Our customers solder, assemble and inspect small parts at crowded benches, where a stand takes up the working space.
We need a two-eyed stereo microscope with its own light, on a jointed arm that clamps to the table. We expect to sell 3,000 a year.

1. It magnifies 10x and 20x. The user changes power in one hand movement, without refocusing.
2. At least 80 mm stays clear between the object in focus and the lowest part above it.
3. The eye spacing covers 55 to 75 mm. One eye can be corrected by 4 dioptres either way. The eyepieces lean 40 to 50 degrees, so that a seated user looks forward.
4. Standard 23.2 mm eyepieces fit.
5. Fine focusing covers at least 35 mm, works with either hand, and doesn't sink.
6. The line of view reaches 750 mm from the arm's post, with the work at table height.
7. It grips tables 15 to 60 mm thick, without drilling them.
8. With the joints unlocked, the head stays where the user leaves it. Once locked, every joint carries one and a half times the moment of the weight at full reach.
9. The light surrounds the line of view. It runs from the 12 V adaptors that we already supply, with a 5.5 x 2.1 mm plug, and takes at most 4 W.
10. The whole instrument weighs at most 5 kg, since one person carries it between benches.
11. It is used indoors on dry benches. The optics are covered against falling dust; splash protection isn't needed.

We machine, fabricate and assemble in house, and buy from the usual suppliers: optical houses, foundries, electronics assemblers, forges, plastic and rubber moulders, extruders, platers, sheet-metal shops, spring makers and fastener stockists.

**Design reasoning**

## What the arm has to carry

The worst case is the arm stretched level. I estimate the moment of the weight there at 15.5 N m at the shoulder, 7.2 at the elbow and 2.2 at the wrist. Locked, the joints must therefore hold 23, 11 and 3.3 N m. Unlocked, they must hold the weight and still move by hand.

## Two links and three joints

Pivot distances of 372 and 310 mm, plus 164 mm from wrist to line of view and a 9.5 mm offset at the post, give a reach of 855 mm. For work at table height the wrist stands 26 mm above the shoulder, which costs under 1 mm of reach.

A parallel linkage would keep the head level. It needs four tubes and eight pivots, where plain links need two tubes and three pivots, and each pivot adds play under a 20x view. I take the plain links; the user levels the head at the wrist after each move.

The tubes are 6063-T6 extrusions, 46 x 21 mm with 2.5 mm walls. Their section modulus is 1,960 mm³, so 15.5 N m gives 8 MPa.

## Balancing the weight

Friction alone could hold the arm. At full stretch the user would then lift against 15.5 N m of weight and at least as much drag: 31 N m / 0.85 m = 36 N. A spring that carries half the weight brings this to about 20 N.

The spring lies inside the upper tube. At the shoulder, a drum keyed to one half of the joint winds up a wire rope on a 14 mm radius as the link sinks, and the rope compresses the spring. The shoulder spring has 3.1 mm wire, 12.4 mm mean diameter and 56 coils, so its rate is 8.8 N/mm. With the arm level it is pressed 69 mm: 610 N x 14 mm = 8.5 N m. That leaves 7.0 N m for friction.

Folded to its stop, the shoulder pulls its rope with 690 N, a third of the 2.1 kN breaking load. The 1.6 mm rope bends round 17.5 times its own diameter.

The elbow has no spring. With the forearm folded below level, a spring and the weight would push the same way, with about 5 + 7 = 12 N m, and cup springs can give no more than the shoulder's 10.4. Friction alone holds the forearm. Lifting it at full stretch takes (7.2 + 8.9) N m / 0.474 m = 34 N, against 20 with a spring.

Stretched out backward past the post, the arm would load the shoulder with about 3 N m of spring and 15 of weight, far above its drag. Lugs in the hubs therefore stop shoulder and elbow at 180 degrees between their necks: the upper link goes back no further than upright, and the elbow no further than straight. With the work at table height the upper link always leans forward by 32 degrees or more, so this costs no working place. The wrist needs up to 248 degrees to keep the head level, and opens to 255.

## Friction that stays, and a lock on top

Each joint closes on a phenolic ring that wedges into a 30 degree cone in both hubs. At the shoulder, cup springs press it with 980 N: 980 x 0.3 x 17.7 mm / sin 30° = 10.4 N m. Flat faces would give half, 5.2 N m, and the arm would sink. At the elbow the cup springs press with 840 N, for 8.9 N m.

Three cup springs in series share 0.9 mm of compression at the shoulder, 0.75 at the elbow and 0.3 at the wrist, so wear of the ring changes the drag slowly. The thrust washer is keyed to the bolt by two flats, and the bolt is pressed into the outer hub. Moving the arm therefore turns neither the nut nor the handle.

The handles press on the same washer. With 100 N at 58 mm, the shoulder lever adds about 2.5 kN, which brings the joint to about 37 N m. Wing knobs do for the elbow and wrist.

## Holding on to the table

With the arm swung out over the table's edge, 23 N m acts on a lever of 19 mm from the edge to the clamp screw. The grip must reach 23 / 0.019 = 1.2 kN. The bracket is 6 mm S355, 60 mm wide; this grip bends its upright with 1.2 kN x 28 mm, or 95 MPa. An M10 spindle with a cross bar closes it: 0.2 x 1.2 kN x 10 mm = 2.4 N m, or 34 N at each end of the 70 mm bar. A slit foot, pinched by an M4 screw, lets the arm swivel.

## Two light paths and two powers

One large objective shared by both eyes would have to span paths 32 mm apart, so it would be about 40 mm across. Two separate paths, each leaning 6 degrees, need only 8 mm doublets.

A turret carries two pairs at right angles, at different heights. Along the path, the low-power lens (f 78) stands 155 mm from the object and forms its image 157 mm beyond, at 1.0x. The high-power lens (f 70) stands 105.6 mm away and forms its image 207.6 mm beyond, at 2.0x. The totals, 312 and 313 mm, nearly agree, and moving the high-power cells about 0.5 mm in their threads closes the gap. Eyepieces of about 25 mm focal length add 10x.

Turning the turret 90 degrees brings its drive pin against a drilled end of a slot. The detent's dimples lie 1.5 degrees past each stop, so the ball keeps the pin pressed there.

## Fitting the user's eyes

A half-penta prism bends each path 45 degrees toward the user. Two Porro prisms turn the image upright and shift the beam sideways by 21.5 mm. Each prism housing swings 42 degrees about its incoming beam, which moves the eyepieces without losing the picture.

Standard eyepieces take the image 10 mm below their seat. With the seat 24 mm above the image, they would need about 8 mm of refocusing at each change of power. The image lies 64 mm above the housings' pivots, so the seats stand at 74 mm. This leaves under 2 mm free above the prisms and makes the tubes short. Our own eyepieces carry their lenses high, in barrels that rise 25 mm above the seat.

The left eyepiece rides on an M28 x 1.5 thread, 2.6 mm either way. At 0.63 mm per dioptre this is 4.1 dioptres.

## Focusing without sinking

A steel pinion of 10 mm pitch diameter drives a brass rack on a dovetail slide with a gib. Travel is 40 mm, and 33 mm of dovetail stays engaged at the lowest point. Disc springs behind the two knobs give about 2 x 95 N x 0.15 x 4.1 mm = 0.12 N m. The head weighs at most about 13 N (2.2 N m / 0.164 m) and, on a 5 mm radius, needs 0.07.

## Light from 12 V

Three white LEDs and a resistor suit 12 V. Twelve such strings stand in two rings round the nose and take 2.7 W, about 19 mA each. The model has only the bare board so far, without LEDs and resistors. The lamp clamps in a groove on the nose and moves with the focus.

## Making 3,000 a year

The foot, knuckles, joint ends, focus block, carriage, head body and housings are die-cast A380, machined where they fit. This asks for draft, cored lumps and stock on the seats. All six joint ends come from one casting, 18,000 a year; the two at the wrist have their stop lugs milled back.

Pivot bolts are cold headed with rolled threads. Optical tubes and cells are turned from 6061-T6 and anodised black. Handles, focus knobs and lamp shells are injection moulded, the handles and knobs round steel bushes. The bracket is laser cut and bent.

Lenses, prisms, ropes with swaged ends, cup springs, bronze thrust washers, switch, socket and screws are bought.

## Order of assembly

The clamp and foot come first. Each joint is bolted up and its drag set. With the shoulder straight, a fixture presses the balance spring while the rope's nut is run on; the next joint end, bonded and screwed, then closes the upper tube. The forearm is bonded and screwed to both its joint ends before it is hung on the elbow.

The focus block follows. In the head, the prism shelves are shifted until the image stands still as the housings swing, then screwed tight. Turret, nose and eyepieces come next, and the objective cells are set on a target. The lamp goes on last.

## Check against the brief

1. Power: 10x and 20x by calculation, with one quarter turn. Focus kept between powers: to be tested.
2. Clearance: met, 91 mm under the lamp's cover screws.
3. Eyes: spacing and inclination met. Spacing is 50 to 80 mm at the eyepieces' tops and 2 to 3 mm more at the eye; inclination is 45 degrees. Correction is 4.1 dioptres at 25 mm focal length, but under 4 above 25.5 mm. The focal length must be worked out from the bought lenses' data; if it is longer, the dioptre thread needs more travel.
4. Eyepiece fit: met. The bore is 23.2 mm, and the image lies 74 - 64 = 10 mm below the seat, where standard eyepieces take it. Whether a bought one stays in focus at both powers: to be tested.
5. Focus: travel met, 40 mm, with a knob on each side. Holding against sinking: to be tested.
6. Reach: met, 855 mm.
7. Table: met, 11 to 71.6 mm.
8. Unlocked: drag exceeds the load at full stretch (10.4 against 7.0 N m, 8.9 against 7.2, 3.9 against 2.2). Elbow and wrist carry no more than this in any position. The shoulder's spring and the weight push it the same way in two places: with the upper link upright and the head turned back, 5.8 + 2.1 = 7.9 N m, and with the arm folded right under, 9.6 + 0.3 = 9.9 N m, which leaves only 0.5 in hand. To be tested, since all of it rests on a friction of 0.3. Locked: about 37 N m at the shoulder against 23. The elbow needs about 8 N on each wing, and the wrist's drag alone exceeds 3.3 N m. To be tested.
9. Light: 2.7 W at 12 V by calculation; the LEDs and resistors must still be added to the board. It has no dimmer.
10. Mass: estimated at 3.7 kg; to be weighed.
11. Dust: closed housings and lids cover the optics inside. The eye lenses' outer faces lie open, so the eyepieces need caps, which aren't in the model yet. Nothing is sealed against liquid.

Other trade-offs: the bonded tubes mean that the balance spring can't be reset later. The elbow folds no further than 54 degrees between its necks. Turning the head right round means slackening the lamp and holding it back.

## Next

These points hold up the release.

1. Try a loaded arm with slack handles over its whole range, above all folded right under. If it moves there, the shoulder spring must be pressed 11 mm less, which brings the load both there and at full stretch to about 8.5 N m.
2. Try a bought standard eyepiece at both powers.
3. Add the LEDs, resistors and eyepiece caps to the model, and work out the eyepieces' focal length.

design.py (build123d, millimetres) builds the pieces and their assembly, and ends with product, the parts list, where each made piece names the folder of its shop programs. Its other words: bodies: what moves as one, the first standing still; joins: how the copies of a body hold; joints: a tree, each at 0 in the pose drawn; flexible: thin and springy; stops: copies that meet at the end of a range; couples: gears, screws, belts and cables; followers: pushed along until they touch; springs: their two ends; cables: drawn only; order: each copy with the way it comes from, and how far; show: about six seconds of the product at work; stands: false if it is held, hung or bolted down; mounted: what a wall, door or bench holds; yearly: how many are made in a year; spec: the ratings, loads, sizes and flows of such a product. Part 1 of 3:

FILE: design.py
"""Stereo microscope, 10x and 20x, with LED ring light, on a clamped and sprung arm."""
from functools import cache
from math import acos, atan2, cos, degrees, hypot, radians, sin, tan

from build123d import *


SWING, YAW, LAMP_TURN = 41, -7, -22
UPPER_LEAN, FORE_LEAN = 35.5, 30.5  # from the upright
LEVER_TURN, WING_TURNS = 130, (-19, -60)

# Casting and moulding
DRAFT, CORE_DRAFT, STOCK = 1, 2, 0.4
STRETCH = 0.975  # rubber sleeves are moulded under size

# Table clamp
SHEET_T, BEND_R, BRACKET_W, TABLE_EDGE = 6, 6, 60, -29
BRACKET_DROP, TOP_LEG, LOW_LEG, SPINDLE_X, TABLE_T = 88, 29, 8, -10, 30  # below the table's top
SPINDLE_M, SPINDLE_L, TIP_D, TIP_L, BOSS_D, BOSS_L = 10, 75, 5, 4.2, 16, 14
PAD_D, PAD_T, BAR_D, BAR_L, NUT_T = 28, 8, 6, 70, 8.4
SHIM_T = 1  # bronze thrust washers under the pad and the yaw joint's eye

# Foot
FOOT_W, FOOT_L, FOOT_T, RAMP_H, TOWER_H, FOOT_H = 58, 60, 10, 29, 52, 55
TOWER_W, TOWER_L, SLIT_W, SLIT_Z = 32, 35, 2.4, 31
FOOT_BOLTS = [(x, y) for x in (-22, 22) for y in (-23.5, 23.5)]
PINCH_Y, PINCH_Z, PINCH_SEAT = -11.6, 45, 10.5
SPIGOT_D, SPIGOT_L, COLLAR_T, STUD_D, STUD_L = 15, 42, 1.5, 13, 16.5  # the studs are knurled and pressed in

# Arm
UPPER, FORE = 372, 310
ARM_W, ARM_T, ARM_R, ARM_WALL = 46, 21, 3.5, 2.5
HUB_R, HUB_GAP, NECK = 20, 0.5, 30
OFFSET = HUB_R - ARM_T / 2
TONGUE_W, TONGUE_T, TONGUE_L, TONGUE_R, SCREW_AT = ARM_W - 2 * ARM_WALL, ARM_T - 2 * ARM_WALL, 16, 3.5, 10.5
BOND = 0.15  # epoxy all round each tongue
KNUCKLE_L, KNUCKLE_STRAIGHT, KNUCKLE_TIP = 34, 18, 20
FOLDED, STRAIGHT, OPENED = 54, 180, 255  # angles between two necks; folded and straight, the lugs in the hubs meet; the wrist's are milled back, and it opens until the necks meet
POCKET_D, POCKET_Z, ARBOR_D, JOURNAL_D, JOURNAL_Z, LUG_H, WEB_Z, WEB_T = 32.5, 18.5, 20, 18.8, 13.6, 2.5, 14, 3.5
LINING_D, LINING_BORE, LINING_W, CONE, CONE_DEPTH = 37.4, 29, 8, 30, 6.5  # the friction ring wedges into a cone in each hub
SPRINGS = {"shoulder": (3.1, 15.5, 56, 285, 229)}  # wire, outer diameter, active coils, free and fitted length
GUIDE_D, GUIDE_WALL, GUIDE_L, SEAT_T = 9, 1, {"shoulder": 200}, 3
ROPE_D, ROPE_R, ROPE_Z, ROPE_END, DEAD_WRAP, ROPE_M = 1.6, 14, 9.5, 5, 60, 5
DRUM_D, DRUM_W, DRUM_SLEEVE = 30.5, 7.6, 28
BOLT_M, BOLT_L, BOLT_THREAD, BOLT_HEAD = 8, 66, 22, 15.5
BOLT_FLATS, FLATS_L, WASHER_T = 6.4, 20, 2  # the washer is keyed to the bolt, so that moving the arm turns neither nut nor handle
CUP_SPRING = (15, 0.8, 1.2)  # diameter, thickness and free height
# Inside each handle's sleeve a thin nut presses three cup springs so much, for a drag of 10.4, 8.9 and 3.9 N m that stays when the handle is slack
DRAG, STACK = {"shoulder": 0.3, "elbow": 0.25, "wrist": 0.1}, 3
RIB_D, RIB_L = 9, 7  # the bolt's knurled neck, which is pressed into the hub
CAP_D, CAP_T, CAP_FLOOR = 22, 2.5, 1.5
BUSH_D, SLEEVE_D, LEVER_BUSH, WING_BUSH = 13, 18, (9.5, 22.5), (9.5, 16.5)  # lengths outside and inside the handle
RECESS_D, RECESS_L = 15.6, 7.8
LEVER_D, LEVER_H, LEVER_ROOT, LEVER_L, LEVER_RISE = 19.5, 24, 10, 58, 11
WING_D, WING_H, WING_L, WING_T = 18.5, 19, 31, 4.4

# Focus block; from here on the origin is the middle of the head ring's top
EYE_D, EYE_T, EYE_REACH, EYE_FLAT, EYE_Z = 16, 7, 27, 14.5, -5
PIN_Y, WELL_D, CUP_H, YAW_SLOT, YAW_PLAY = 73, 19, 7, 26, 13.5
YAW_M, YAW_D, YAW_PRESS = 5, 8, 0.3  # the cup's journal is screwed down on the well's floor, and two cup springs press the eye with 980 N
BLOCK_W, SLIDE_Y, BLOCK_BACK, BLOCK_TOP, BLOCK_LOW = 35, 48, 86, 7, -52
TAIL_W, TAIL_H, TAIL_ANGLE, GIB_T, GIB_L, GIB_SCREWS, GIB_DIMPLE_D = 18, 5, 60, 2, 55, (-14, -44), 2.7
MODULE, TEETH, PINION_W, PINION_Y, PINION_Z, BACKLASH = 0.5, 20, 10.6, 61.5, -18, 0.07
RACK_W, RACK_TOP, RACK_LOW, RACK_SCREWS = 8, 4, -46.3, (-19, -37)
PITCH_Y = PINION_Y - MODULE * TEETH / 2
STOP_X, STOP_Z, STOP_M, FOCUS_DOWN, FOCUS_UP = -7.8, -26.5, 2.5, 19, 21
SHAFT_D, SHAFT_L, BEARING_D, BEARING_SEAT, FLANGE_T = 8, 72, 12, 16.8, 1.2
DISC_D, DISC_T, DISC_FREE, DISC_FITTED = 16, 0.4, 0.9, 0.75  # 95 N on each disc spring
TENSION_M, TENSION_PITCH, TENSION_L = 6, 0.75, 8  # the knobs are screwed against each other to set the brake, then locked by their set screws
HUB_X = BEARING_SEAT + FLANGE_T + DISC_FITTED
KNOB_HUB_D, KNOB_HUB_L, KNOB_BORE, KNOB_SEAT = 14, 11, 11.5, 13
KNOB_D, KNOB_W, KNOB_RIBS = 36, 15.5, 72
RING_D, RING_H, SEAT_D, COLUMN_Y, COLUMN_LOW, EAR, THUMB_Z = 72, 12, 61, 36, -51, (25.5, 44.5), -5

# Head
BODY_R, BODY_FRONT, BODY_WALL, BODY_LIFT, PLATE_T = 35, -34, 2.5, 0.5, 3
INCLINE, SPLAY, RIDGE_Z, ROOF_L, ROOF_T, PAD_H = 45, 6, 14.5, 62, 4, 0.4
PIVOT, PIVOT_D, PIVOT_M, APERTURE, PEG_D, PEG_R, CLOSING = (21.9, 24.1), 16, 14, 11, 2.5, 13, 42
PENTA, PENTA_W, PENTA_Z = 10, 14, 2.5  # entry face of the half-penta prisms, which turn the light 45 degrees, and the floor of their seats
FOCUS_Z = -167  # where the two light paths meet
NOSE_SCREWS = [(27.3 * cos(radians(a)), 27.3 * sin(radians(a))) for a in (60, 120, 270)]
NOSE_FLANGE, NOSE_D, NOSE_BAND, NECK_D, NOSE_END = -9, 49, -22, 44.5, -70
TURRET_D, TURRET_STEP, TURRET_END, TURRET_TOP, SLIP_T = (47, 41, 38), (-20, -42), -67, -0.3, 0.5  # it is greased, and stands on a PTFE ring
LENS_D, LENS_T, LENS_SEATS, BEAM_D = 8, 4, (-15, -64), 9  # seats of the 1x and the 2x pair
# Each objective lies off centre in a threaded cell, set from below on a cross target: whole turns match the focus, part turns merge the images
CELL_M, CELL_PITCH, CELL_L, CELL_LIP, CELL_OFF, CELL_STOP, CELL_TRAVEL = 11, 0.5, 7, 2, 0.3, 7.2, 2.5
DRIVE_Z, DRIVE_ANGLE, DRIVE_D, DRIVE_L = -32, 45, 3, 10
DETENT_R, DETENT_DEPTH, BALL_D, DIMPLE_D, LEAD = 19.5, 15, 4, 3.6, 1.5  # each dimple lies LEAD degrees past its stop, so the ball keeps the drive pin pressed on the stop
GRIP_TOP, GRIP_L, GRIP_BORE, GRIP_D, STUD_H, STUD_ROWS, STUDS = -22.2, 19, 46.6, 49.8, 0.7, 8, 64

# Prism housings and eyepieces; the origin is the housing's pivot, x outward
TUBE_AT = (8, 20)
HOUSING = [(8, 20, 17.5), (0, -7, 11.5), (11, 7, 24.5)]  # the outline runs round these circles
HOUSING_FOOT = [(9.5, 18.7, 16), (0, -7, 10.2), (11, 7, 23.2)]  # drawn in at the foot, where the housings meet when closed
HOUSING_H, HOUSING_WALL, FLOOR_T, LID_T = 37, 2.2, 5.5, 5.5
LID_SCREWS = [(-7, 7.3), (16.5, -13.5), (29.5, 18)]
PRISM_W, PRISM_Z, PRISM_FLAT, SHELF_T = 14, 21, 0.3, 5  # the erecting prisms are cemented into pockets of a shelf, and meet at PRISM_Z
SHELF_SCREWS, SHELF_HOLE = [(8, -7.5), (19.5, 18.5)], 3  # the wide holes let the set be shifted until the image stands still as the housing swings
TUBE_D, TUBE_M, TUBE_THREAD, TUBE_SEAM, TUBE_L, LOCK_Z = 32, 27, 5.5, 25, 31.5, 28.5  # the image lies 10 mm below the tube's top, as standard eyepieces need
DIOPTRE_D, DIOPTRE_LOW, DIOPTRE_M, DIOPTRE_PITCH, DIOPTRE_TRAVEL = 38, 4.6, 28, 1.5, 2.6
DIOPTRE_STOP, DIOPTRE_PIN, DIOPTRE_THREAD, DIOPTRE_SHOULDER, DIOPTRE_BASE_L = 13.2, 2, (12, 25.5), 27, 22.2
CORD_D, CORD_Z, CORD_SEAT = 1, 8.1, 30.5  # a greased O-ring under the ring's skirt gives the drag
OCULAR_FIT, OCULAR_SLEEVE, OCULAR_D, OCULAR_H = 23.2, 24, 29, 25  # 23.2 mm is the standard eyepiece fit
GLASS_D, EYE_LENS_T, SPACER_T, FIELD_LENS_T, FIELD_STOP_T, FIELD_D, LIP_T = 20, 6, 14, 5, 8.5, 17, 1.2  # the field stop's edge lies in the lenses' focus
EYECUP_D, EYECUP_FLARE, EYECUP_NECK, EYECUP_H, EYECUP_SLANT, EYECUP_Z = 42, 4.5, 33, 23.5, 16, 14  # it stands on a shoulder of the barrel

# Ring light; the origin is the middle of the shell's top, x toward the switch box
LAMP_Z, LAMP_D, LAMP_H, LAMP_BORE, LAMP_WALL = -51.5, 93, 23, 46.5, 2
BOX = [(20, -20, 6), (81, -20, 6), (61, -6, 30), (61, 6, 30), (81, 20, 6), (20, 20, 6)]
BOX_END, BOX_SIDE, BOX_H = BOX[2][0] + BOX[2][2], BOX[1][1] - BOX[1][2], 20
SWITCH_X, SWITCH_Z, SWITCH_HOLE, JACK_Z = 70, -12, (19.2, 12.9), -11.5
COVER_SCREWS = [(76, 17), (52, -17)]
LAMP_COLLAR_D, LAMP_COLLAR_BORE, LAMP_COLLAR_H, CLAMP_Z = 64, 50.5, 9.5, 5
CLAMP_ANGLES, COLLAR_ANGLES, COLLAR_R = (60, 180, 300), (0, 120, 240), 28.7
BOARD_D, BOARD_BORE, BOARD_T, BOARD_Z, BOARD_TAB = 86, 52, 1.6, -9, (53, 14)
BOARD_ANGLES, BOARD_R, LED_RINGS, STRINGS = (60, 180, 300), 31, (31, 38.5), 12

PITCH = {2: 0.4, 2.5: 0.45, 3: 0.5, 4: 0.7, 5: 0.8, 6: 1, 8: 1.25, 10: 1.5}
BASE = (Align.CENTER, Align.CENTER, Align.MIN)
X, Y, Z = Vector(1, 0, 0), Vector(0, 1, 0), Vector(0, 0, 1)


def polar(r, angle, z=0):
    return Vector(r * cos(radians(angle)), r * sin(radians(angle)), z)


def slope(length, angle):
    return length * tan(radians(angle))


def section(*rows):
    """Half the section of a round piece, from rows of (diameter, z)."""
    return Face(Wire.make_polygon([(d / 2, 0, z) for d, z in rows]))


def step(d, start, end, ease=0.0, ease_end=0.0):
    """Rows for one diameter, with a chamfer at either end."""
    way = 1 if end > start else -1
    first = [(d - 2 * ease, start), (d, start + way * abs(ease))] if ease else [(d, start)]
    return first + ([(d, end - way * abs(ease_end)), (d - 2 * ease_end, end)] if ease_end else [(d, end)])


def belt(circles, inset=0.0, z=0.0):
    """The face inside a belt that runs anticlockwise round circles (x, y, r)."""
    ways = [degrees(atan2(b[1] - a[1], b[0] - a[0]) - acos((a[2] - b[2]) / hypot(b[0] - a[0], b[1] - a[1]))) for a, b in zip(circles, circles[1:] + circles[:1])]
    arcs = [[Vector(x, y, z) + polar(r - inset, ways[k - 1] + (ways[k] - ways[k - 1]) % 360 * f) for f in (0, 0.5, 1)] for k, (x, y, r) in enumerate(circles)]
    return Face(Wire([e for a, b in zip(arcs, arcs[1:] + arcs[:1]) for e in (Edge.make_three_point_arc(*a), Edge.make_line(a[2], b[0]))]))


def box(x0, x1, y0, y1, r):
    """The four circles of a rounded rectangle."""
    return [(x0 + r, y0 + r, r), (x1 - r, y0 + r, r), (x1 - r, y1 - r, r), (x0 + r, y1 - r, r)]


def handed(side, points):
    return [(side * x, *rest) for x, *rest in points][::side]


def drafted(circles, start, end, draft=DRAFT, inset=0.0):
    """A belt's face drawn from z = start to end, narrowing as it goes."""
    return Solid.make_loft([belt(circles, inset, start).outer_wire(), belt(circles, inset + slope(abs(end - start), draft), end).outer_wire()], True)


def peg(d, start, end, draft=CORE_DRAFT, at=(0, 0)):
    """A round boss or core from z = start to end, narrowing as it goes."""
    return Solid.make_cone(d / 2, d / 2 - slope(abs(end - start), draft), abs(end - start), Plane((*at, start), z_dir=Z * (end - start)))


def hole(at, along, d, depth, **more):
    return {"at": tuple(Vector(at)), "along": tuple(Vector(along)), "d": d, "depth": depth, **more}


def tapped(at, along, m, thread, pitch=None):
    p = pitch or PITCH[m]
    return hole(at, along, round(m - p, 1 if m > 3 else 2), thread + 2 * p, tap=m, tap_depth=thread, pitch=p)


def drill(holes):
    """Cuts drilled holes with their points, threads, reamed lengths and countersinks."""
    for h in holes:
        d, depth = h["d"], h["depth"]
        wide, run = h.get("tap") or h.get("ream") or d, h.get("tap_depth", depth)
        mouth = [(h["countersink"], -0.5), (h["countersink"], 0), (wide, (h["countersink"] - wide) / 2)] if "countersink" in h else [(wide, -0.5)]
        rest = [(d, run), (d, depth)] if run < depth else []
        tool = Solid.revolve(section((0, -0.5), *mouth, (wide, run), *rest, (0, depth + 0.3 * d)), 360, Axis.Z)
        add(Plane(h["at"], z_dir=h["along"]) * tool, mode=Mode.SUBTRACT)


def end_edges(part, k):
    return part.edges().group_by(Axis.Z)[k]


# ---------------------------------------------------------------- table clamp and foot
BRACKET_HOLES = [tapped((x, y, SHEET_T), -Z, 5, SHEET_T + 2) for x, y in FOOT_BOLTS]
SPINDLE_HOLE = SPINDLE_M + 1


def make_clamp_bracket():
    with BuildPart() as p:
        with BuildSketch(Plane.XZ):
            with Locations((TABLE_EDGE - BEND_R + 100, -BRACKET_DROP / 2)):
                RectangleRounded(200 + 2 * SHEET_T, BRACKET_DROP + 2 * SHEET_T, BEND_R + SHEET_T)
                RectangleRounded(200, BRACKET_DROP, BEND_R, mode=Mode.SUBTRACT)
            with Locations((TOP_LEG, -20), (LOW_LEG, -120)):
                Rectangle(300, 100, align=Align.MIN, mode=Mode.SUBTRACT)
        extrude(amount=BRACKET_W / 2, both=True)
        fillet(p.edges().filter_by(Axis.Z).filter_by_position(Axis.X, 0, 99), 2)
        with Locations((SPINDLE_X, 0)):
            Hole(SPINDLE_HOLE / 2)  # for the spindle and, above it, a screwdriver
        drill(BRACKET_HOLES)
    return p.part


PAD_HOLE = tapped((0, 0, TIP_L), -Z, 3, 7.5)
BAR_HOLE = hole((0, -BOSS_D / 2, -SPINDLE_L - BOSS_L / 2), Y, BAR_D - 0.2, BOSS_D + 2, ream=BAR_D - 0.03)


def make_spindle():
    with BuildPart() as p:
        revolve(section((0, TIP_L), *step(TIP_D, TIP_L, 0, 0.2), *step(SPINDLE_M, 0, 3 - SPINDLE_L, 0.7), *step(SPINDLE_M - 2.2, 3 - SPINDLE_L, -SPINDLE_L),
                        *step(BOSS_D, -SPINDLE_L, -SPINDLE_L - BOSS_L, 0.5, 0.5), (0, -SPINDLE_L - BOSS_L)))
        drill([PAD_HOLE, BAR_HOLE])
    return p.part


def make_tommy_bar():
    with BuildPart() as p:
        revolve(section((0, -BAR_L / 2), *step(BAR_D, -BAR_L / 2, BAR_L / 2, 0.8, 0.8), (0, BAR_L / 2)))
    return p.part


def make_clamp_pad():
    with BuildPart() as p:
        revolve(section((13, SHIM_T), *step(PAD_D, PAD_T - 3, PAD_T, 0, 0.5), *step(8, PAD_T, TIP_L - 0.2), *step(TIP_D + 0.2, TIP_L - 0.2, SHIM_T)))
    return p.part


FOOT_BORE = hole((0, 0, FOOT_H), -Z, SPIGOT_D - 0.5, FOOT_H + 2, ream=SPIGOT_D)
PINCH_AT = (TOWER_W / 2, PINCH_Y, PINCH_Z)
PINCH_HOLES = [hole(PINCH_AT, -X, 4.5, TOWER_W / 2 - 0.5), tapped(PINCH_AT, -X, 4, TOWER_W + 1)]
PINCH_D = 7.6


def pinch_cores():
    return [Plane((0, PINCH_Y, PINCH_Z), z_dir=X * side) * peg(d, TOWER_W / 2 + 1, 1, DRAFT) for side, d in ((-1, 3.2), (1, 4.3))]


def cast_foot():
    w, l = TOWER_W / 2, TOWER_L / 2
    with BuildPart() as p:
        add(drafted(box(-FOOT_W / 2, FOOT_W / 2, -FOOT_L / 2, FOOT_L / 2, 3), 0, FOOT_T))
        fillet(end_edges(p, -1), 1)
        add(drafted(box(-w, w, -l, l, 2), FOOT_T, TOWER_H, 0.7))
        fillet(end_edges(p, -1), 1)
        add(peg(26, TOWER_H, FOOT_H, 45))
        ramps = [(FOOT_W / 2 - 1.2, l - 1, w + 0.8, l - 1.4), (w - 1, FOOT_L / 2 - 1.2, w - 1.4, l + 0.8)]
        for x0, y0, x1, y1 in ramps:
            loft([belt(box(-x0, x0, -y0, y0, 1), 0, FOOT_T), belt(box(-x1, x1, -y1, y1, 1), 0, RAMP_H)], ruled=True)
        with BuildPart(mode=Mode.SUBTRACT):  # cored from below round the socket and four ribs
            add(drafted(box(2.2 - w, w - 2.2, 2.2 - l, l - 2.2, 2), 0, TOWER_H - 3, DRAFT))
            for x0, y0, x1, y1 in ramps:
                add(drafted(box(2.4 - x0, x0 - 2.4, 2.4 - y0, y0 - 2.4, 2), 0, FOOT_T - 1, CORE_DRAFT))
                loft([belt(box(2.4 - x0, x0 - 2.4, 2.4 - y0, y0 - 2.4, 2), slope(FOOT_T - 1, CORE_DRAFT), FOOT_T - 1), belt(box(2.8 - x1, x1 - 2.8, 2.8 - y1, y1 - 2.8, 1.7), 0, RAMP_H - 3)], ruled=True)
            add([peg(SPIGOT_D + 6, TOWER_H, 0, DRAFT), drafted(box(-w, w, -l, PINCH_Y + 4.5, 1), TOWER_H, PINCH_Z - 4.8)], mode=Mode.SUBTRACT)
            add([Rot(0, 0, turn) * drafted(box(-40, 40, -2.2, 2.2, 1.5), TOWER_H, 0) for turn in (0, 90)], mode=Mode.SUBTRACT)
            add(drafted(box(-4, 4, -l - 2, l + 2, 1), TOWER_H, SLIT_Z - 3), mode=Mode.SUBTRACT)
        add([peg(SPIGOT_D - 0.8, FOOT_H, SLIT_Z - 2, DRAFT), peg(SPIGOT_D - 0.7, 0, SLIT_Z - 2, DRAFT), *pinch_cores()], mode=Mode.SUBTRACT)
        add([peg(6.2, FOOT_T, 0, CORE_DRAFT, at) for at in FOOT_BOLTS], mode=Mode.SUBTRACT)
        with BuildSketch(Plane.XZ):  # the slit runs right through, so that both halves close on the spigot
            add(belt([(0, SLIT_Z + SLIT_W / 2, SLIT_W / 2), (0, FOOT_H + 2, SLIT_W / 2 + slope(FOOT_H - SLIT_Z, DRAFT))]))
        extrude(amount=TOWER_L, both=True, mode=Mode.SUBTRACT)
    return p.part


def make_foot():
    with BuildPart() as p:
        add(cast_foot())
        drill([FOOT_BORE, *PINCH_HOLES])
        with Locations(Plane((PINCH_SEAT, PINCH_Y, PINCH_Z), z_dir=X)):
            Cylinder(PINCH_D / 2, 8, align=BASE, mode=Mode.SUBTRACT)
    return p.part


def make_spigot():
    with BuildPart() as p:
        revolve(section((0, -SPIGOT_L), *step(SPIGOT_D - 0.04, -SPIGOT_L, 0, 1), *step(19, 0, COLLAR_T), *step(STUD_D + 0.02, COLLAR_T, COLLAR_T + STUD_L, 0, 0.6), (0, COLLAR_T + STUD_L)))
    return p.part

# ---------------------------------------------------------------- arm
KNUCKLE_BORE = hole((0, 0, TONGUE_L), Z, STUD_D - 0.3, KNUCKLE_L - TONGUE_L + 2, ream=STUD_D)
SOCKET = box(-TONGUE_W / 2, TONGUE_W / 2, -TONGUE_T / 2, TONGUE_T / 2, TONGUE_R)


def side_screws(*places):
    return [hole((0, ARM_T / 2, z), -Y, 2.7, ARM_WALL + 1, countersink=5.7) for z in places]

def cast_knuckle():
    outline = box(-ARM_W / 2, ARM_W / 2, -ARM_T / 2, ARM_T / 2, ARM_R)
    with BuildPart() as p:
        add(drafted(outline, 0, KNUCKLE_STRAIGHT, 0.6))
        tip = box(-KNUCKLE_TIP / 2, KNUCKLE_TIP / 2, -9.5, 9.5, 8.5)
        loft([belt(outline, slope(KNUCKLE_STRAIGHT, 0.6), KNUCKLE_STRAIGHT), belt(tip, 0, KNUCKLE_L)], ruled=True)
        add(drafted(SOCKET, 0, TONGUE_L + 0.5, 1.5, 0.3), mode=Mode.SUBTRACT)
        add(peg(STUD_D - 0.8, TONGUE_L + 0.5, KNUCKLE_L), mode=Mode.SUBTRACT)
        for turn in (0, 180):  # cored beside the stud's boss
            loft([Rot(0, 0, turn) * belt(box(9, 19.3, -6.8, 6.8, 2.6), 0, TONGUE_L + 0.5), Rot(0, 0, turn) * belt(box(9.4, 11.9, -4.5, 4.5, 1), 0, KNUCKLE_L - 6)], ruled=True, mode=Mode.SUBTRACT)
    return p.part


def make_knuckle():
    with BuildPart() as p:
        add(cast_knuckle())
        extrude(belt(SOCKET), TONGUE_L + 0.5, dir=Z, mode=Mode.SUBTRACT)
        drill([KNUCKLE_BORE, *side_screws(SCREW_AT)])
    return p.part


def make_tube(link):
    length = link - 2 * NECK
    with BuildPart() as p:
        with BuildSketch():
            RectangleRounded(ARM_W, ARM_T, ARM_R)
            RectangleRounded(TONGUE_W, TONGUE_T, ARM_R - ARM_WALL, mode=Mode.SUBTRACT)
        extrude(amount=length)
        drill(side_screws(SCREW_AT, length - SCREW_AT))
    return p.part


def make_upper_tube():
    return make_tube(UPPER)


def make_forearm_tube():
    return make_tube(FORE)


# A joint end has its hub on +z, its neck along x and the neck's outer face on +y.
LUG_ROOT = LUG_H + 2 * HUB_GAP
ON_NECK = Plane((NECK, OFFSET, 0), x_dir=-Z, z_dir=X).location
BOLT_HOLE = hole((0, 0, -LUG_H), Z, BOLT_M + 0.1, ARM_W / 2 + LUG_H + 1)
RIB_HOLE = hole((0, 0, ARM_W / 2), -Z, RIB_D, RIB_L)
TONGUE_HOLE = tapped((NECK + SCREW_AT, OFFSET + TONGUE_T / 2, 0), -Y, 2.5, TONGUE_T + 1)


def neck_cores():
    """The neck is cored from the tongue's end, with a way for the rope into the hub"""
    with BuildPart() as p:
        for x0, x1 in ((3, TONGUE_W / 2 - 2.8), (2.8 - TONGUE_W / 2, -3)):
            add(ON_NECK * drafted(box(x0, x1, 2.6 - TONGUE_T / 2, TONGUE_T / 2 - 2.6, 2.5), TONGUE_L, -15, 1.5))
        add([peg(2 * HUB_R, 0, ARM_W / 2), peg(2 * HUB_R + 8.5, -ARM_W / 2, 0)], mode=Mode.SUBTRACT)
        add(ON_NECK * peg(ROPE_END + 2, TONGUE_L, -NECK, DRAFT, (-ROPE_Z, ROPE_R - OFFSET - 1.7)))
        add(peg(POCKET_D, HUB_GAP - STOCK, POCKET_Z), mode=Mode.SUBTRACT)
    return p.part


@cache
def cast_joint_end():
    top = ARM_W / 2
    with BuildSketch() as outline:
        Circle(HUB_R)
        with Locations((0, HUB_R - ARM_T)):
            Rectangle(2 * NECK, ARM_T, align=Align.MIN)
        fillet(outline.vertices().sort_by_distance((HUB_R, HUB_R - ARM_T))[0], 1)
    with BuildPart() as p:
        for side in (1, -1):
            with BuildPart(mode=Mode.PRIVATE) as half:
                extrude(outline.sketch, top - side * HUB_GAP, taper=0.7)
                fillet(end_edges(half, -1), ARM_R)
            add(Pos(0, 0, HUB_GAP) * (half.part if side > 0 else half.part.mirror(Plane.XY)))
        split(bisect_by=Plane.YZ.offset(NECK + STOCK), keep=Keep.BOTTOM)
        far = polar(HUB_R - 1.1, 271.6 - OPENED) + polar(30, 361.6 - OPENED)
        add(drafted([(0, 0, HUB_R + 0.4), (far.X, far.Y, 1.5)], HUB_GAP, -top - 1, -DRAFT), mode=Mode.SUBTRACT)  # room for the mating hub and neck
        add(peg(2 * HUB_R - 0.4, HUB_GAP, HUB_GAP - STOCK))
        add(ON_NECK * drafted(SOCKET, STOCK, TONGUE_L, DRAFT, BOND - 0.6))
        add([neck_cores(), peg(POCKET_D, HUB_GAP - STOCK, POCKET_Z)], mode=Mode.SUBTRACT)
        fillet([e for e in p.edges().filter_by(GeomType.CIRCLE) if abs(e.center().Z - POCKET_Z) < 0.01 and e.radius > ARBOR_D / 2], 0.8)
        add(peg(ARBOR_D, POCKET_Z, LUG_ROOT, DRAFT))
        add(drafted(box(-WEB_T / 2, WEB_T / 2, 2.5 - HUB_R, HUB_R - 2.5, 1), POCKET_Z + 0.5, WEB_Z, CORE_DRAFT))  # two webs key the drum
        with BuildPart():  # the stop lug
            add(peg(JOURNAL_D - 0.1, LUG_ROOT, -LUG_H))
            add(peg(BOLT_M + 0.4, LUG_ROOT, -LUG_H, -CORE_DRAFT), mode=Mode.SUBTRACT)
            for angle, way, lean in ((-FOLDED / 2, -1, CORE_DRAFT), (180 - STRAIGHT / 2, 1, CORE_DRAFT)):
                split(bisect_by=Plane((0, 0, 0), z_dir=polar(way, angle + 90, -slope(1, lean))), keep=Keep.BOTTOM)
        add(peg(BOLT_M - 0.5, LUG_ROOT, top), mode=Mode.SUBTRACT)
    return p.part


def make_joint_end():
    with BuildPart() as p:
        add(cast_joint_end())
        cone = [(LINING_D - 2 * slope(z, CONE), HUB_GAP + z) for z in (0, CONE_DEPTH)]
        revolve(section(*step(2 * HUB_R + 0.6, -1, HUB_GAP), *cone, (ARBOR_D + 6, -1)), mode=Mode.SUBTRACT)
        with BuildSketch(ON_NECK):
            Rectangle(2 * ARM_W, 2 * ARM_T)
            add(belt(SOCKET, BOND), mode=Mode.SUBTRACT)
        extrude(amount=TONGUE_L, mode=Mode.SUBTRACT)
        revolve(section(*step(JOURNAL_D, 0, JOURNAL_Z), *step(ARBOR_D + 2, JOURNAL_Z, 0)), mode=Mode.SUBTRACT)
        drill([BOLT_HOLE, RIB_HOLE, TONGUE_HOLE])
    return p.part


def make_wrist_end():
    """Its stop lug is milled back, so that the joint opens until the necks meet."""
    with BuildPart() as p:
        add(make_joint_end())
        add(Rot(0, 0, 178 - OPENED / 2) * Solid.make_box(12, 6.5, LUG_ROOT + LUG_H + 1).translate((0, 0, -LUG_H - 1)), mode=Mode.SUBTRACT)
    return p.part


def make_friction_ring():
    w = LINING_W / 2
    with BuildPart() as p:
        revolve(section((LINING_BORE, 0), *step(LINING_D, 0, HUB_GAP), (LINING_D - 2 * slope(w - HUB_GAP, CONE), w), (LINING_BORE + 2 * slope(w, CORE_DRAFT), w)))
        mirror(about=Plane.XY)
    return p.part


BENT = {"shoulder": 180 - UPPER_LEAN, "elbow": UPPER_LEAN + FORE_LEAN, "wrist": 270 - FORE_LEAN}  # angles between the necks
OPENS = {"shoulder": STRAIGHT, "elbow": STRAIGHT, "wrist": OPENED}  # and the widest they go


DRUM_TOP, DRUM_END, DRUM_SLOT = ROPE_Z + DRUM_W / 2, 0.7 - POCKET_Z, WEB_T + 0.5
ROPE_GROOVE = (2 * ROPE_R - ROPE_D, ROPE_Z + 1, ROPE_Z - 1)
ANCHOR = 90 + DEAD_WRAP + OPENED  # from the inner neck round to the rope's end
ANCHOR_HOLE = hole(polar(DRUM_D / 2, ANCHOR, ROPE_Z), polar(-1, ANCHOR), ROPE_END + 0.1, 3.4)


def make_rope_drum():
    with BuildPart() as p:
        revolve(section(*step(DRUM_D, DRUM_TOP, DRUM_TOP - DRUM_W, 0.3), *step(DRUM_SLEEVE, DRUM_TOP - DRUM_W, DRUM_END, 0, 0.5),
                        *step(ARBOR_D + 0.6, DRUM_END, -DRUM_TOP), *step(JOURNAL_D + 0.1, -DRUM_TOP, DRUM_TOP)))
        d, top, low = ROPE_GROOVE
        revolve(section(*step(d, top, low), *step(DRUM_D + 1, low, top)), mode=Mode.SUBTRACT)
        with Locations((0, 0, DRUM_END)):
            Box(DRUM_SLOT, DRUM_D, -DRUM_TOP - DRUM_END, align=BASE, mode=Mode.SUBTRACT)
        drill([ANCHOR_HOLE])
    return p.part


def make_spring_seat():
    """One lies on the tongue and holds the guide; a second, turned round, slides in the tube and takes the rope's stud."""
    with BuildPart() as p:
        with BuildSketch():
            RectangleRounded(TONGUE_W - 0.5, TONGUE_T - 0.5, 2)
            for x, d in ((-ROPE_Z, GUIDE_D + 0.1), (ROPE_Z, ROPE_M + 0.3)):
                with Locations((x, 0)):
                    Circle(d / 2, mode=Mode.SUBTRACT)
        extrude(amount=SEAT_T)
    return p.part


def make_shoulder_guide():
    return make_ring(GUIDE_D - 2 * GUIDE_WALL, GUIDE_D, GUIDE_L["shoulder"])


def make_balance_spring(joint):
    wire, outer, *_, fitted = SPRINGS[joint]
    return make_ring(outer - 2 * wire, outer, fitted)


def make_shoulder_spring():
    return make_balance_spring("shoulder")


BOLT_RIM, BOLT_DOME = 0.8, 3


def make_pivot_bolt():
    with BuildPart() as p:
        with BuildSketch(Plane.XZ):
            with BuildLine():
                Polyline((0, BOLT_DOME), (0, -BOLT_L), (BOLT_M / 2 - 0.8, -BOLT_L), (BOLT_M / 2, 0.8 - BOLT_L), (BOLT_M / 2, -RIB_L - 0.5),
                         (RIB_D / 2 + 0.03, -RIB_L), (RIB_D / 2 + 0.03, 0), (BOLT_HEAD / 2, 0), (BOLT_HEAD / 2, BOLT_RIM))
                TangentArc((0, BOLT_DOME), (BOLT_HEAD / 2, BOLT_RIM), tangent=(1, 0))
            make_face()
        revolve()
        with Locations([(0, side * (BOLT_FLATS + BOLT_M) / 2, -BOLT_L) for side in (-1, 1)]):
            Box(BOLT_M, BOLT_M, FLATS_L, align=BASE, mode=Mode.SUBTRACT)
    return p.part


def make_thrust_washer():
    with BuildPart() as p:
        with BuildSketch():
            Circle(SLEEVE_D / 2)
            with BuildSketch(mode=Mode.SUBTRACT):
                Circle(BOLT_M / 2 + 0.1)
                Rectangle(SLEEVE_D, BOLT_FLATS + 0.15, mode=Mode.INTERSECT)
        extrude(amount=WASHER_T)
    return p.part


def make_cap_ring():
    with BuildPart() as p:
        revolve(section(*step(CAP_D, 0, CAP_T, 0, 0.6), *step(BOLT_HEAD + 0.5, CAP_T, CAP_FLOOR), *step(RIB_D + 0.3, CAP_FLOOR, 0)))
    return p.part


BUSH_HOLE = tapped((0, 0, 0), Z, BOLT_M, 19)


def make_bush(sleeve, length):
    with BuildPart() as p:
        revolve(section((0, RECESS_L), *step(RECESS_D, RECESS_L, 0), *step(SLEEVE_D, 0, sleeve, 0.2), *step(BUSH_D, sleeve, sleeve + length), (0, sleeve + length)))
        drill([BUSH_HOLE])
    return p.part


def make_lever_bush():
    return make_bush(*LEVER_BUSH)


def make_wing_bush():
    return make_bush(*WING_BUSH)


def lever_side(low, wall):
    """The lever's side view, with its back lowered by wall."""
    end, under = LEVER_L + 5, LEVER_ROOT + slope(LEVER_L + 5 - LEVER_D / 2, LEVER_RISE)
    with BuildSketch(Plane.XZ, mode=Mode.PRIVATE) as side:
        with BuildLine():
            edge = Polyline((-12, LEVER_H - wall), (-12, LEVER_ROOT - low), (LEVER_D / 2, LEVER_ROOT - low), (end, under - low), (end, under + 7 - wall))
            ThreePointArc(edge @ 1, (30, LEVER_H + 5.5 - wall), edge @ 0)
        make_face()
    return side.sketch


def make_lever():
    top = LEVER_H + 8
    with BuildPart() as p:
        add(drafted([(0, 0, LEVER_D / 2), (LEVER_L, 0, 5)], LEVER_ROOT, top))
        extrude(lever_side(0, 0), LEVER_D, both=True, mode=Mode.INTERSECT)
        fillet(p.faces().filter_by(GeomType.CYLINDER).sort_by(SortBy.AREA)[-1].edges(), 2.5)
        with BuildPart(mode=Mode.SUBTRACT):  # the handle is hollow on its inner side
            add(drafted([(9, 0, 6.8), (LEVER_L - 1, 0, 2.9)], LEVER_ROOT - 1, top))
            extrude(lever_side(1, 2.6), LEVER_D, both=True, mode=Mode.INTERSECT)
            add(peg(LEVER_D, LEVER_ROOT - 1, top + 1, -0.6), mode=Mode.SUBTRACT)
        add(peg(LEVER_D, LEVER_ROOT, 0, DRAFT))
        Cylinder(BUSH_D / 2, LEVER_BUSH[1], align=BASE, mode=Mode.SUBTRACT)
    return p.part


def make_wing_knob():
    with BuildPart() as p:
        add(drafted(box(-WING_L, WING_L, -WING_T / 2, WING_T / 2, 1.9), 0, WING_H - 0.5))
        fillet(end_edges(p, -1), 1.2)
        add([peg(2, 0, WING_H - 3, 0.6, (side * (WING_L - 4 - 3 * k), y * (WING_T / 2 - 0.5))) for side in (-1, 1) for y in (-1, 1) for k in range(4)])
        with BuildPart() as hub:
            add(peg(WING_D, 0, WING_H, DRAFT))
            fillet(end_edges(hub, -1), 2)
        Cylinder(BUSH_D / 2, WING_BUSH[1], align=BASE, mode=Mode.SUBTRACT)
    return p.part


# ---------------------------------------------------------------- focus block
EYE_HOLE = hole((0, EYE_T / 2, EYE_REACH), -Y, YAW_D - 0.2, EYE_T + 2, ream=YAW_D + 0.03)


def make_eye_spigot():
    with BuildPart() as p:
        revolve(section((0, -STUD_L), *step(STUD_D + 0.02, -STUD_L, 0, 0.6), *step(EYE_D, 0, EYE_REACH), (0, EYE_REACH)))
        with Locations((0, 0, EYE_REACH)):
            Sphere(EYE_D / 2, arc_size1=0, align=BASE)
        with Locations([(0, side * (EYE_T + EYE_D) / 2, EYE_REACH - EYE_FLAT) for side in (-1, 1)]):
            Box(2 * EYE_D, EYE_D, EYE_REACH, align=BASE, mode=Mode.SUBTRACT)
        drill([EYE_HOLE])
    return p.part


CUP_FLOOR, CUP_GAP, CUP_FOOT = 4.2, 2 * (CUP_SPRING[2] - YAW_PRESS), -EYE_T - SHIM_T


def make_yaw_cup():
    with BuildPart() as p:
        revolve(section(*step(YAW_D - 0.03, CUP_FOOT, CUP_GAP, 0.2), *step(WELL_D - 0.2, CUP_GAP, CUP_H, 0.3, 0.3), (WELL_D - 3, CUP_H),
                        *step(11.5, CUP_H - 1.5, CUP_FLOOR), *step(YAW_M + 0.2, CUP_FLOOR, CUP_FOOT)))
    return p.part


def dovetail(left, right, y0, y1):
    """A dovetail's outline from y0 to y1, its flanks moved out by left and right."""
    x0, x1 = (TAIL_W / 2 + (y - SLIDE_Y) / tan(radians(TAIL_ANGLE)) for y in (y0, y1))
    return [(-x0 - left, y0), (x0 + right, y0), (x1 + right, y1), (-x1 - left, y1)]


SLIDE_PLAY, SLOT_Y, GROOVE_Y = 0.04, SLIDE_Y + TAIL_H + 0.3, PITCH_Y + 1.1
GIB_Y = SLIDE_Y + TAIL_H / 2 + 0.1
GIB_DIMPLE_X = dovetail(0, GIB_T, GIB_Y, GIB_Y)[1][0] - 0.9
WELL_Z = EYE_Z - EYE_T / 2 - SHIM_T
ON_SHAFT = [Plane((0, PINION_Y, PINION_Z), x_dir=Y, z_dir=X * side).location for side in (-1, 1)]
SHAFT_HOLE = hole((BEARING_SEAT, PINION_Y, PINION_Z), -X, BEARING_D - 0.3, 2 * BEARING_SEAT + 2, ream=BEARING_D)
GIB_HOLES = [tapped((BLOCK_W / 2, GIB_Y, z), -X, 2.5, 6) for z in GIB_SCREWS]  # flush screws with a nylon locking patch; the upper one is reached with the right knob unscrewed
YAW_HOLE = tapped((0, PIN_Y, WELL_Z), -Z, YAW_M, 10)
STOP_HOLE = tapped((STOP_X, SLOT_Y, STOP_Z), Y, STOP_M, 16)
KEY_HOLE = hole((STOP_X, BLOCK_BACK, STOP_Z), -Y, 3, 16)


def yaw_slot():
    return Plane((0, BLOCK_BACK, EYE_Z), x_dir=X, z_dir=-Y) * drafted(box(-YAW_SLOT / 2, YAW_SLOT / 2, -EYE_T / 2 - 0.6, EYE_T / 2 + 2, 1), 0, 11, 1.5)


def well_core():
    return peg(WELL_D - 0.8, BLOCK_TOP, WELL_Z + STOCK, at=(0, PIN_Y))


def shaft_core():
    return Solid.revolve(section((0, 0), (BEARING_D - 1.8, 0), (BEARING_D - 0.8, BEARING_SEAT), (DISC_D + 0.9, BEARING_SEAT), (DISC_D + 1.5, BEARING_SEAT + 3), (0, BEARING_SEAT + 3)), 360, Axis.Z)


def front_core():
    """Cores the block beside the well, from behind the carriage"""
    with BuildPart() as p:
        add(Plane.XZ * drafted(box(2.7 - BLOCK_W / 2, BLOCK_W / 2 - 2.7, WELL_Z + STOCK, 0, 1), 1 - SLIDE_Y, 2.5 - PIN_Y, 0.7))
        add(drafted(box(-WELL_D / 2 - 2, WELL_D / 2 + 2, PIN_Y - WELL_D / 2 - 2.5, 99, WELL_D / 2), BLOCK_TOP, WELL_Z - 1, 0), mode=Mode.SUBTRACT)
    return p.part


def cast_focus_body():
    w, floor = BLOCK_W / 2, SLOT_Y - STOCK
    with BuildPart() as p:
        add(drafted(box(-w, w, SLIDE_Y - 1, BLOCK_BACK, 1.8), BLOCK_LOW, BLOCK_TOP, 0.6))
        fillet(end_edges(p, -1), 0.8)
        add(drafted([(x, y, 1) for x, y in dovetail(-1.55, GIB_T - 1.55, SLIDE_Y - 4, floor - 1)], BLOCK_TOP, BLOCK_LOW, 0.6), mode=Mode.SUBTRACT)
        add(drafted(box(-4.1, 4.1, 30, GROOVE_Y - STOCK, 2), BLOCK_TOP, BLOCK_LOW, 0.6), mode=Mode.SUBTRACT)
        with BuildPart(mode=Mode.SUBTRACT):  # cored from below, round the rack's groove and the bosses
            add(drafted(box(2.4 - w, w - 2.4, SLOT_Y + 2, BLOCK_BACK - 2.4, 2), BLOCK_LOW, WELL_Z - 3.5))
            add(ON_SHAFT[0] * Solid.make_cylinder(BEARING_D / 2 + 2.6, BLOCK_W, Plane.XY.offset(-w)), mode=Mode.SUBTRACT)
            bosses = [(box(-w - 3, w + 3, SLIDE_Y, PINION_Y + BEARING_D / 2 + 2.9, 1), PINION_Z - 1), (box(-7.4, 7.4, SLIDE_Y, GROOVE_Y + 2.6, 2), BLOCK_LOW - 1),
                      (box(STOP_X - 3.5, 0, SLIDE_Y, PINION_Y + 1, 2), STOP_Z - 2.8), ([(0, PINION_Y + 1, 5), (0, PIN_Y, 6.2)], PINION_Z - 7.5)]
            for outline, end in bosses:
                add(drafted(outline, WELL_Z, end), mode=Mode.SUBTRACT)
        add([well_core(), yaw_slot(), front_core(), *[at * shaft_core() for at in ON_SHAFT], peg(3.7, WELL_Z + STOCK, WELL_Z - 9, at=(0, PIN_Y))], mode=Mode.SUBTRACT)
    return p.part


def make_focus_body():
    with BuildPart() as p:
        add(cast_focus_body())
        split(bisect_by=Plane.XZ.offset(-SLIDE_Y), keep=Keep.BOTTOM)
        with BuildSketch():
            Polygon(*dovetail(SLIDE_PLAY, GIB_T + SLIDE_PLAY, SLIDE_Y, SLOT_Y), align=None)
            with Locations((0, GROOVE_Y - 5)):
                Rectangle(RACK_W + 1, 10)
        extrude(amount=-BLOCK_LOW, both=True, mode=Mode.SUBTRACT)
        with Locations((0, PIN_Y, WELL_Z)):
            Cylinder(WELL_D / 2, 20, align=BASE, mode=Mode.SUBTRACT)
        drill([SHAFT_HOLE, *GIB_HOLES, YAW_HOLE, STOP_HOLE, KEY_HOLE])
    return p.part


GIB_TOP = (BLOCK_TOP + BLOCK_LOW + GIB_L) / 2
GIB = [dovetail(0, shift, SLIDE_Y + 0.2, SLOT_Y - 0.1)[k] for shift, k in ((0.02, 1), (GIB_T - 0.1, 1), (GIB_T - 0.1, 2), (0.02, 2))]


def make_gib():
    with BuildPart() as p:
        with BuildSketch(Plane.XY.offset(GIB_TOP)):
            Polygon(*GIB, align=None)
        extrude(amount=-GIB_L)
        with Locations([Plane((GIB_DIMPLE_X, GIB_Y, z), z_dir=X) for z in GIB_SCREWS]):
            Cylinder(GIB_DIMPLE_D / 2, 5, align=BASE, mode=Mode.SUBTRACT)
    return p.part


THUMB_HOLE = tapped((RING_D / 2, 0, THUMB_Z), -X, 4, 8)
RACK_HOLES = [hole((0, SLIDE_Y, z), -Y, 3.2, SLIDE_Y - COLUMN_Y + 0.5) for z in RACK_SCREWS]
TRAVEL_SLOT = (STOP_Z - FOCUS_UP + 0.25, STOP_Z + FOCUS_DOWN - 0.25, STOP_M + 0.5, 2.5)  # from, to, width, depth
RAIL_STOCK = 1.2  # the dovetail's two rails are cast with draft, and milled all round

def cast_carriage():
    w = BLOCK_W / 2
    _, root, tip, _ = dovetail(0, 0, SLIDE_Y - 2, SLIDE_Y + TAIL_H)
    with BuildPart() as p:
        add(drafted([(0, 0, RING_D / 2), (*EAR, 1.5), (w - 2, SLIDE_Y - 0.9, 1.5), (2 - w, SLIDE_Y - 0.9, 1.5), (-EAR[0], EAR[1], 1.5)], STOCK, -RING_H))
        fillet(end_edges(p, 0), 0.8)
        with BuildPart(mode=Mode.SUBTRACT):  # the ears are cored from below
            add(drafted([(-27.5, 22, 1.5), (27.5, 22, 1.5), (23, 41.5, 1.5), (-23, 41.5, 1.5)], -RING_H, -3, CORE_DRAFT))
            add(peg(SEAT_D + 5, 0, -RING_H), mode=Mode.SUBTRACT)
        add(drafted(box(-w, w, COLUMN_Y, SLIDE_Y + 1, 1.5), STOCK, COLUMN_LOW, 0.6))
        for side in (-1, 1):
            add(drafted(handed(side, [(x, y, RAIL_STOCK) for x, y in ((RACK_W / 2, root[1]), root, tip, (RACK_W / 2, tip[1]))]), STOCK, COLUMN_LOW))
            add(Pos(side * 8.7, 0) * drafted(box(-6.2, 6.2, COLUMN_Y + 2.6, SLIDE_Y - 2, 2), COLUMN_LOW, -14, 1), mode=Mode.SUBTRACT)  # cored from below
        add([peg(SEAT_D - 0.7, STOCK, -RING_H, 1.5), drafted(box(-12.5, 12.5, COLUMN_Y + 4, SLIDE_Y - 2.5, 1.8), STOCK, -11, 2)], mode=Mode.SUBTRACT)
    return p.part


def make_carriage():
    low, high, wide, deep = TRAVEL_SLOT
    with BuildPart() as p:
        add(cast_carriage())
        split(bisect_by=Plane.XY, keep=Keep.BOTTOM)
        Hole(SEAT_D / 2)
        with BuildSketch():
            with Locations((0, SLIDE_Y + 10 - SLIDE_PLAY)):
                Rectangle(RING_D, 20)
            Polygon(*dovetail(0, 0, SLIDE_Y - SLIDE_PLAY, SLIDE_Y + TAIL_H), align=None, mode=Mode.SUBTRACT)
            with Locations((0, SLIDE_Y + 5)):
                Rectangle(RACK_W + 0.1, 10)
        extrude(amount=COLUMN_LOW, mode=Mode.SUBTRACT)
        with BuildSketch(Plane.XZ.offset(-SLIDE_Y - TAIL_H)):
            SlotCenterPoint((STOP_X, (low + high) / 2), (STOP_X, high), wide)
        extrude(amount=deep, mode=Mode.SUBTRACT)
        drill([THUMB_HOLE, *RACK_HOLES])
    return p.part


RACK_TAPS = [tapped((0, SLIDE_Y, z), Y, 3, 5.2) for z in RACK_SCREWS]
TOOTH_PITCH = radians(180) * MODULE


def tooth_gap(module, backlash=0.0):
    """The gap between two straight teeth that point along x."""
    root, tip = ((radians(45) * module + backlash / 2 + slope(h * module, 20)) for h in (-1.25, 1))
    return (-1.25 * module, -root), (module, -tip), (module, tip), (-1.25 * module, root)


def make_rack():
    with BuildPart() as p:
        with Locations((0, SLIDE_Y, RACK_LOW)):
            Box(RACK_W, PITCH_Y + MODULE - SLIDE_Y, RACK_TOP - RACK_LOW, align=(Align.CENTER, Align.MIN, Align.MIN))
        with BuildSketch(Plane.YZ):
            with Locations([(PITCH_Y, PINION_Z + k * TOOTH_PITCH) for k in range(-18, 15)]):
                Polygon(*tooth_gap(MODULE, BACKLASH), align=None)
        extrude(amount=RACK_W, both=True, mode=Mode.SUBTRACT)
        drill(RACK_TAPS)
    return p.part


TENSION_FROM = SHAFT_L / 2 - TENSION_L
SCREW_GROOVE = (SHAFT_D - 1, HUB_X + KNOB_HUB_L / 2 - 2, HUB_X + KNOB_HUB_L / 2 + 2)  # keeps the set screw's burr off the fit
TENSION_RELIEF = (TENSION_M - 1.1, TENSION_FROM, TENSION_FROM + 1.5)


def make_pinion_shaft():
    pitch = MODULE * TEETH / 2
    base, root, tip = pitch * cos(radians(20)), pitch - 1.25 * MODULE, pitch + MODULE
    involute = lambda r: tan(acos(min(base / r, 1))) - acos(min(base / r, 1))
    half = lambda r: degrees((TOOTH_PITCH / 2 - BACKLASH) / (2 * pitch) + involute(pitch) - involute(r))
    with BuildPart() as p:
        revolve(section((0, 0), *step(SHAFT_D - 0.04, 0, SCREW_GROOVE[1]), *step(*SCREW_GROOVE), *step(SHAFT_D - 0.04, SCREW_GROOVE[2], TENSION_FROM, 0, 0.3),
                        *step(*TENSION_RELIEF), *step(TENSION_M, TENSION_RELIEF[2], SHAFT_L / 2, 0, 0.5), (0, SHAFT_L / 2)))
        mirror(about=Plane.XY)
        with BuildSketch():
            with BuildLine():
                for a in range(0, 360, 360 // TEETH):
                    for side in (-1, 1):
                        Line(polar(root, a + side * half(base)), polar(base, a + side * half(base)))
                        ThreePointArc(*[polar(r, a + side * half(r)) for r in (base, pitch, tip)])
                    Line(polar(tip, a - half(tip)), polar(tip, a + half(tip)))
                    Line(polar(root, a + half(base)), polar(root, a + 360 / TEETH - half(base)))
            make_face()
        extrude(amount=PINION_W / 2, both=True)
    return p.part


def make_bearing_sleeve():
    start = PINION_W / 2 + 0.2
    with BuildPart() as p:
        revolve(section(*step(BEARING_D - 0.03, start, BEARING_SEAT, 0.4), *step(DISC_D + 0.3, BEARING_SEAT, BEARING_SEAT + FLANGE_T), *step(SHAFT_D + 0.02, BEARING_SEAT + FLANGE_T, start)))
    return p.part


HUB_BORE = hole((0, 0, 0), Z, SHAFT_D - 0.2, 10.5, ream=SHAFT_D)
HUB_THREAD = tapped((0, 0, 0), Z, TENSION_M, 19, TENSION_PITCH)
HUB_HOLE = tapped((KNOB_HUB_D / 2, 0, KNOB_HUB_L / 2), -X, 3, 5)


def make_knob_hub():
    with BuildPart() as p:
        revolve(section((0, 0), *step(KNOB_HUB_D, 0, KNOB_HUB_L, 0.3), *step(KNOB_BORE, KNOB_HUB_L, KNOB_HUB_L + KNOB_SEAT), (0, KNOB_HUB_L + KNOB_SEAT)))
        drill([HUB_BORE, HUB_THREAD, HUB_HOLE])
    return p.part


def make_focus_knob():
    ribbed = KNOB_W - 2
    with BuildPart() as p:
        add(peg(KNOB_D - 1.2, 0, KNOB_W, 1.5))
        fillet(end_edges(p, -1), 1)
        rings = [Face(Wire.make_polygon([polar(KNOB_D / 2 - 0.5 * (k % 2) - slope(z, 1.5), k * 180 / KNOB_RIBS, z) for k in range(2 * KNOB_RIBS)])) for z in (0, ribbed)]
        loft(rings, ruled=True)
        add(peg(KNOB_D - 5, KNOB_W, KNOB_W - 0.4, 45), mode=Mode.SUBTRACT)
        with BuildPart(mode=Mode.SUBTRACT):  # hollow behind, with a boss and four ribs
            add(peg(KNOB_D - 5.4, 0, KNOB_W - 2.6, 1.5))
            add(peg(KNOB_BORE + 5, KNOB_W, 0, DRAFT), mode=Mode.SUBTRACT)
            add([Rot(0, 0, a) * drafted(box(-20, 20, -0.8, 0.8, 0.5), KNOB_W, 3, 0.7) for a in (0, 90)], mode=Mode.SUBTRACT)
        Cylinder(KNOB_BORE / 2, KNOB_SEAT, align=BASE, mode=Mode.SUBTRACT)
    return p.part


# ---------------------------------------------------------------- head
def roof(side):
    """One of the two slanted faces on which the prism housings turn; the origin is the ridge's front end."""
    return Pos(0, BODY_FRONT, RIDGE_Z) * Rot(INCLINE, 0, 0) * Rot(0, side * SPLAY, 0)


def pivot(side):
    return roof(side) * Pos(side * PIVOT[0], PIVOT[1], PAD_H)


def beam(z):
    """How far each light path lies from the middle at height z."""
    return slope(z - FOCUS_Z, SPLAY)


def pivot_holes(side):
    down = -Plane(pivot(side)).z_dir
    return [hole(pivot(side).position, down, PIVOT_D - 0.5, ROOF_T + 2, ream=PIVOT_D), hole((pivot(side) * Pos(0, PEG_R)).position, down, 2.35, ROOF_T + 2, ream=PEG_D + 0.03)]


BODY = [(5 - BODY_R, BODY_FRONT + 5, 5), (BODY_R - 5, BODY_FRONT + 5, 5), (0, 0, BODY_R)]
BODY_TAPS = [tapped((x, y, PLATE_T), Z, 2.5, 7.5) for x, y in NOSE_SCREWS]
DIMPLES = [hole(polar(DETENT_R, a, PLATE_T), -Z, DIMPLE_D, PLATE_T + 0.5) for a in (DRIVE_ANGLE - LEAD, DRIVE_ANGLE + 90 + LEAD)]
PLATE_HOLES = [hole((x, y, PLATE_T), -Z, 2.7, PLATE_T + 0.5) for x, y in NOSE_SCREWS]
PENTA_SEAT = (PENTA_W + 0.06, PENTA + 6, 3)  # width, length and corner radius
PLATE_WINDOWS = [(side * beam(0), 0) for side in (-1, 1)]
PAD_R = 10.5
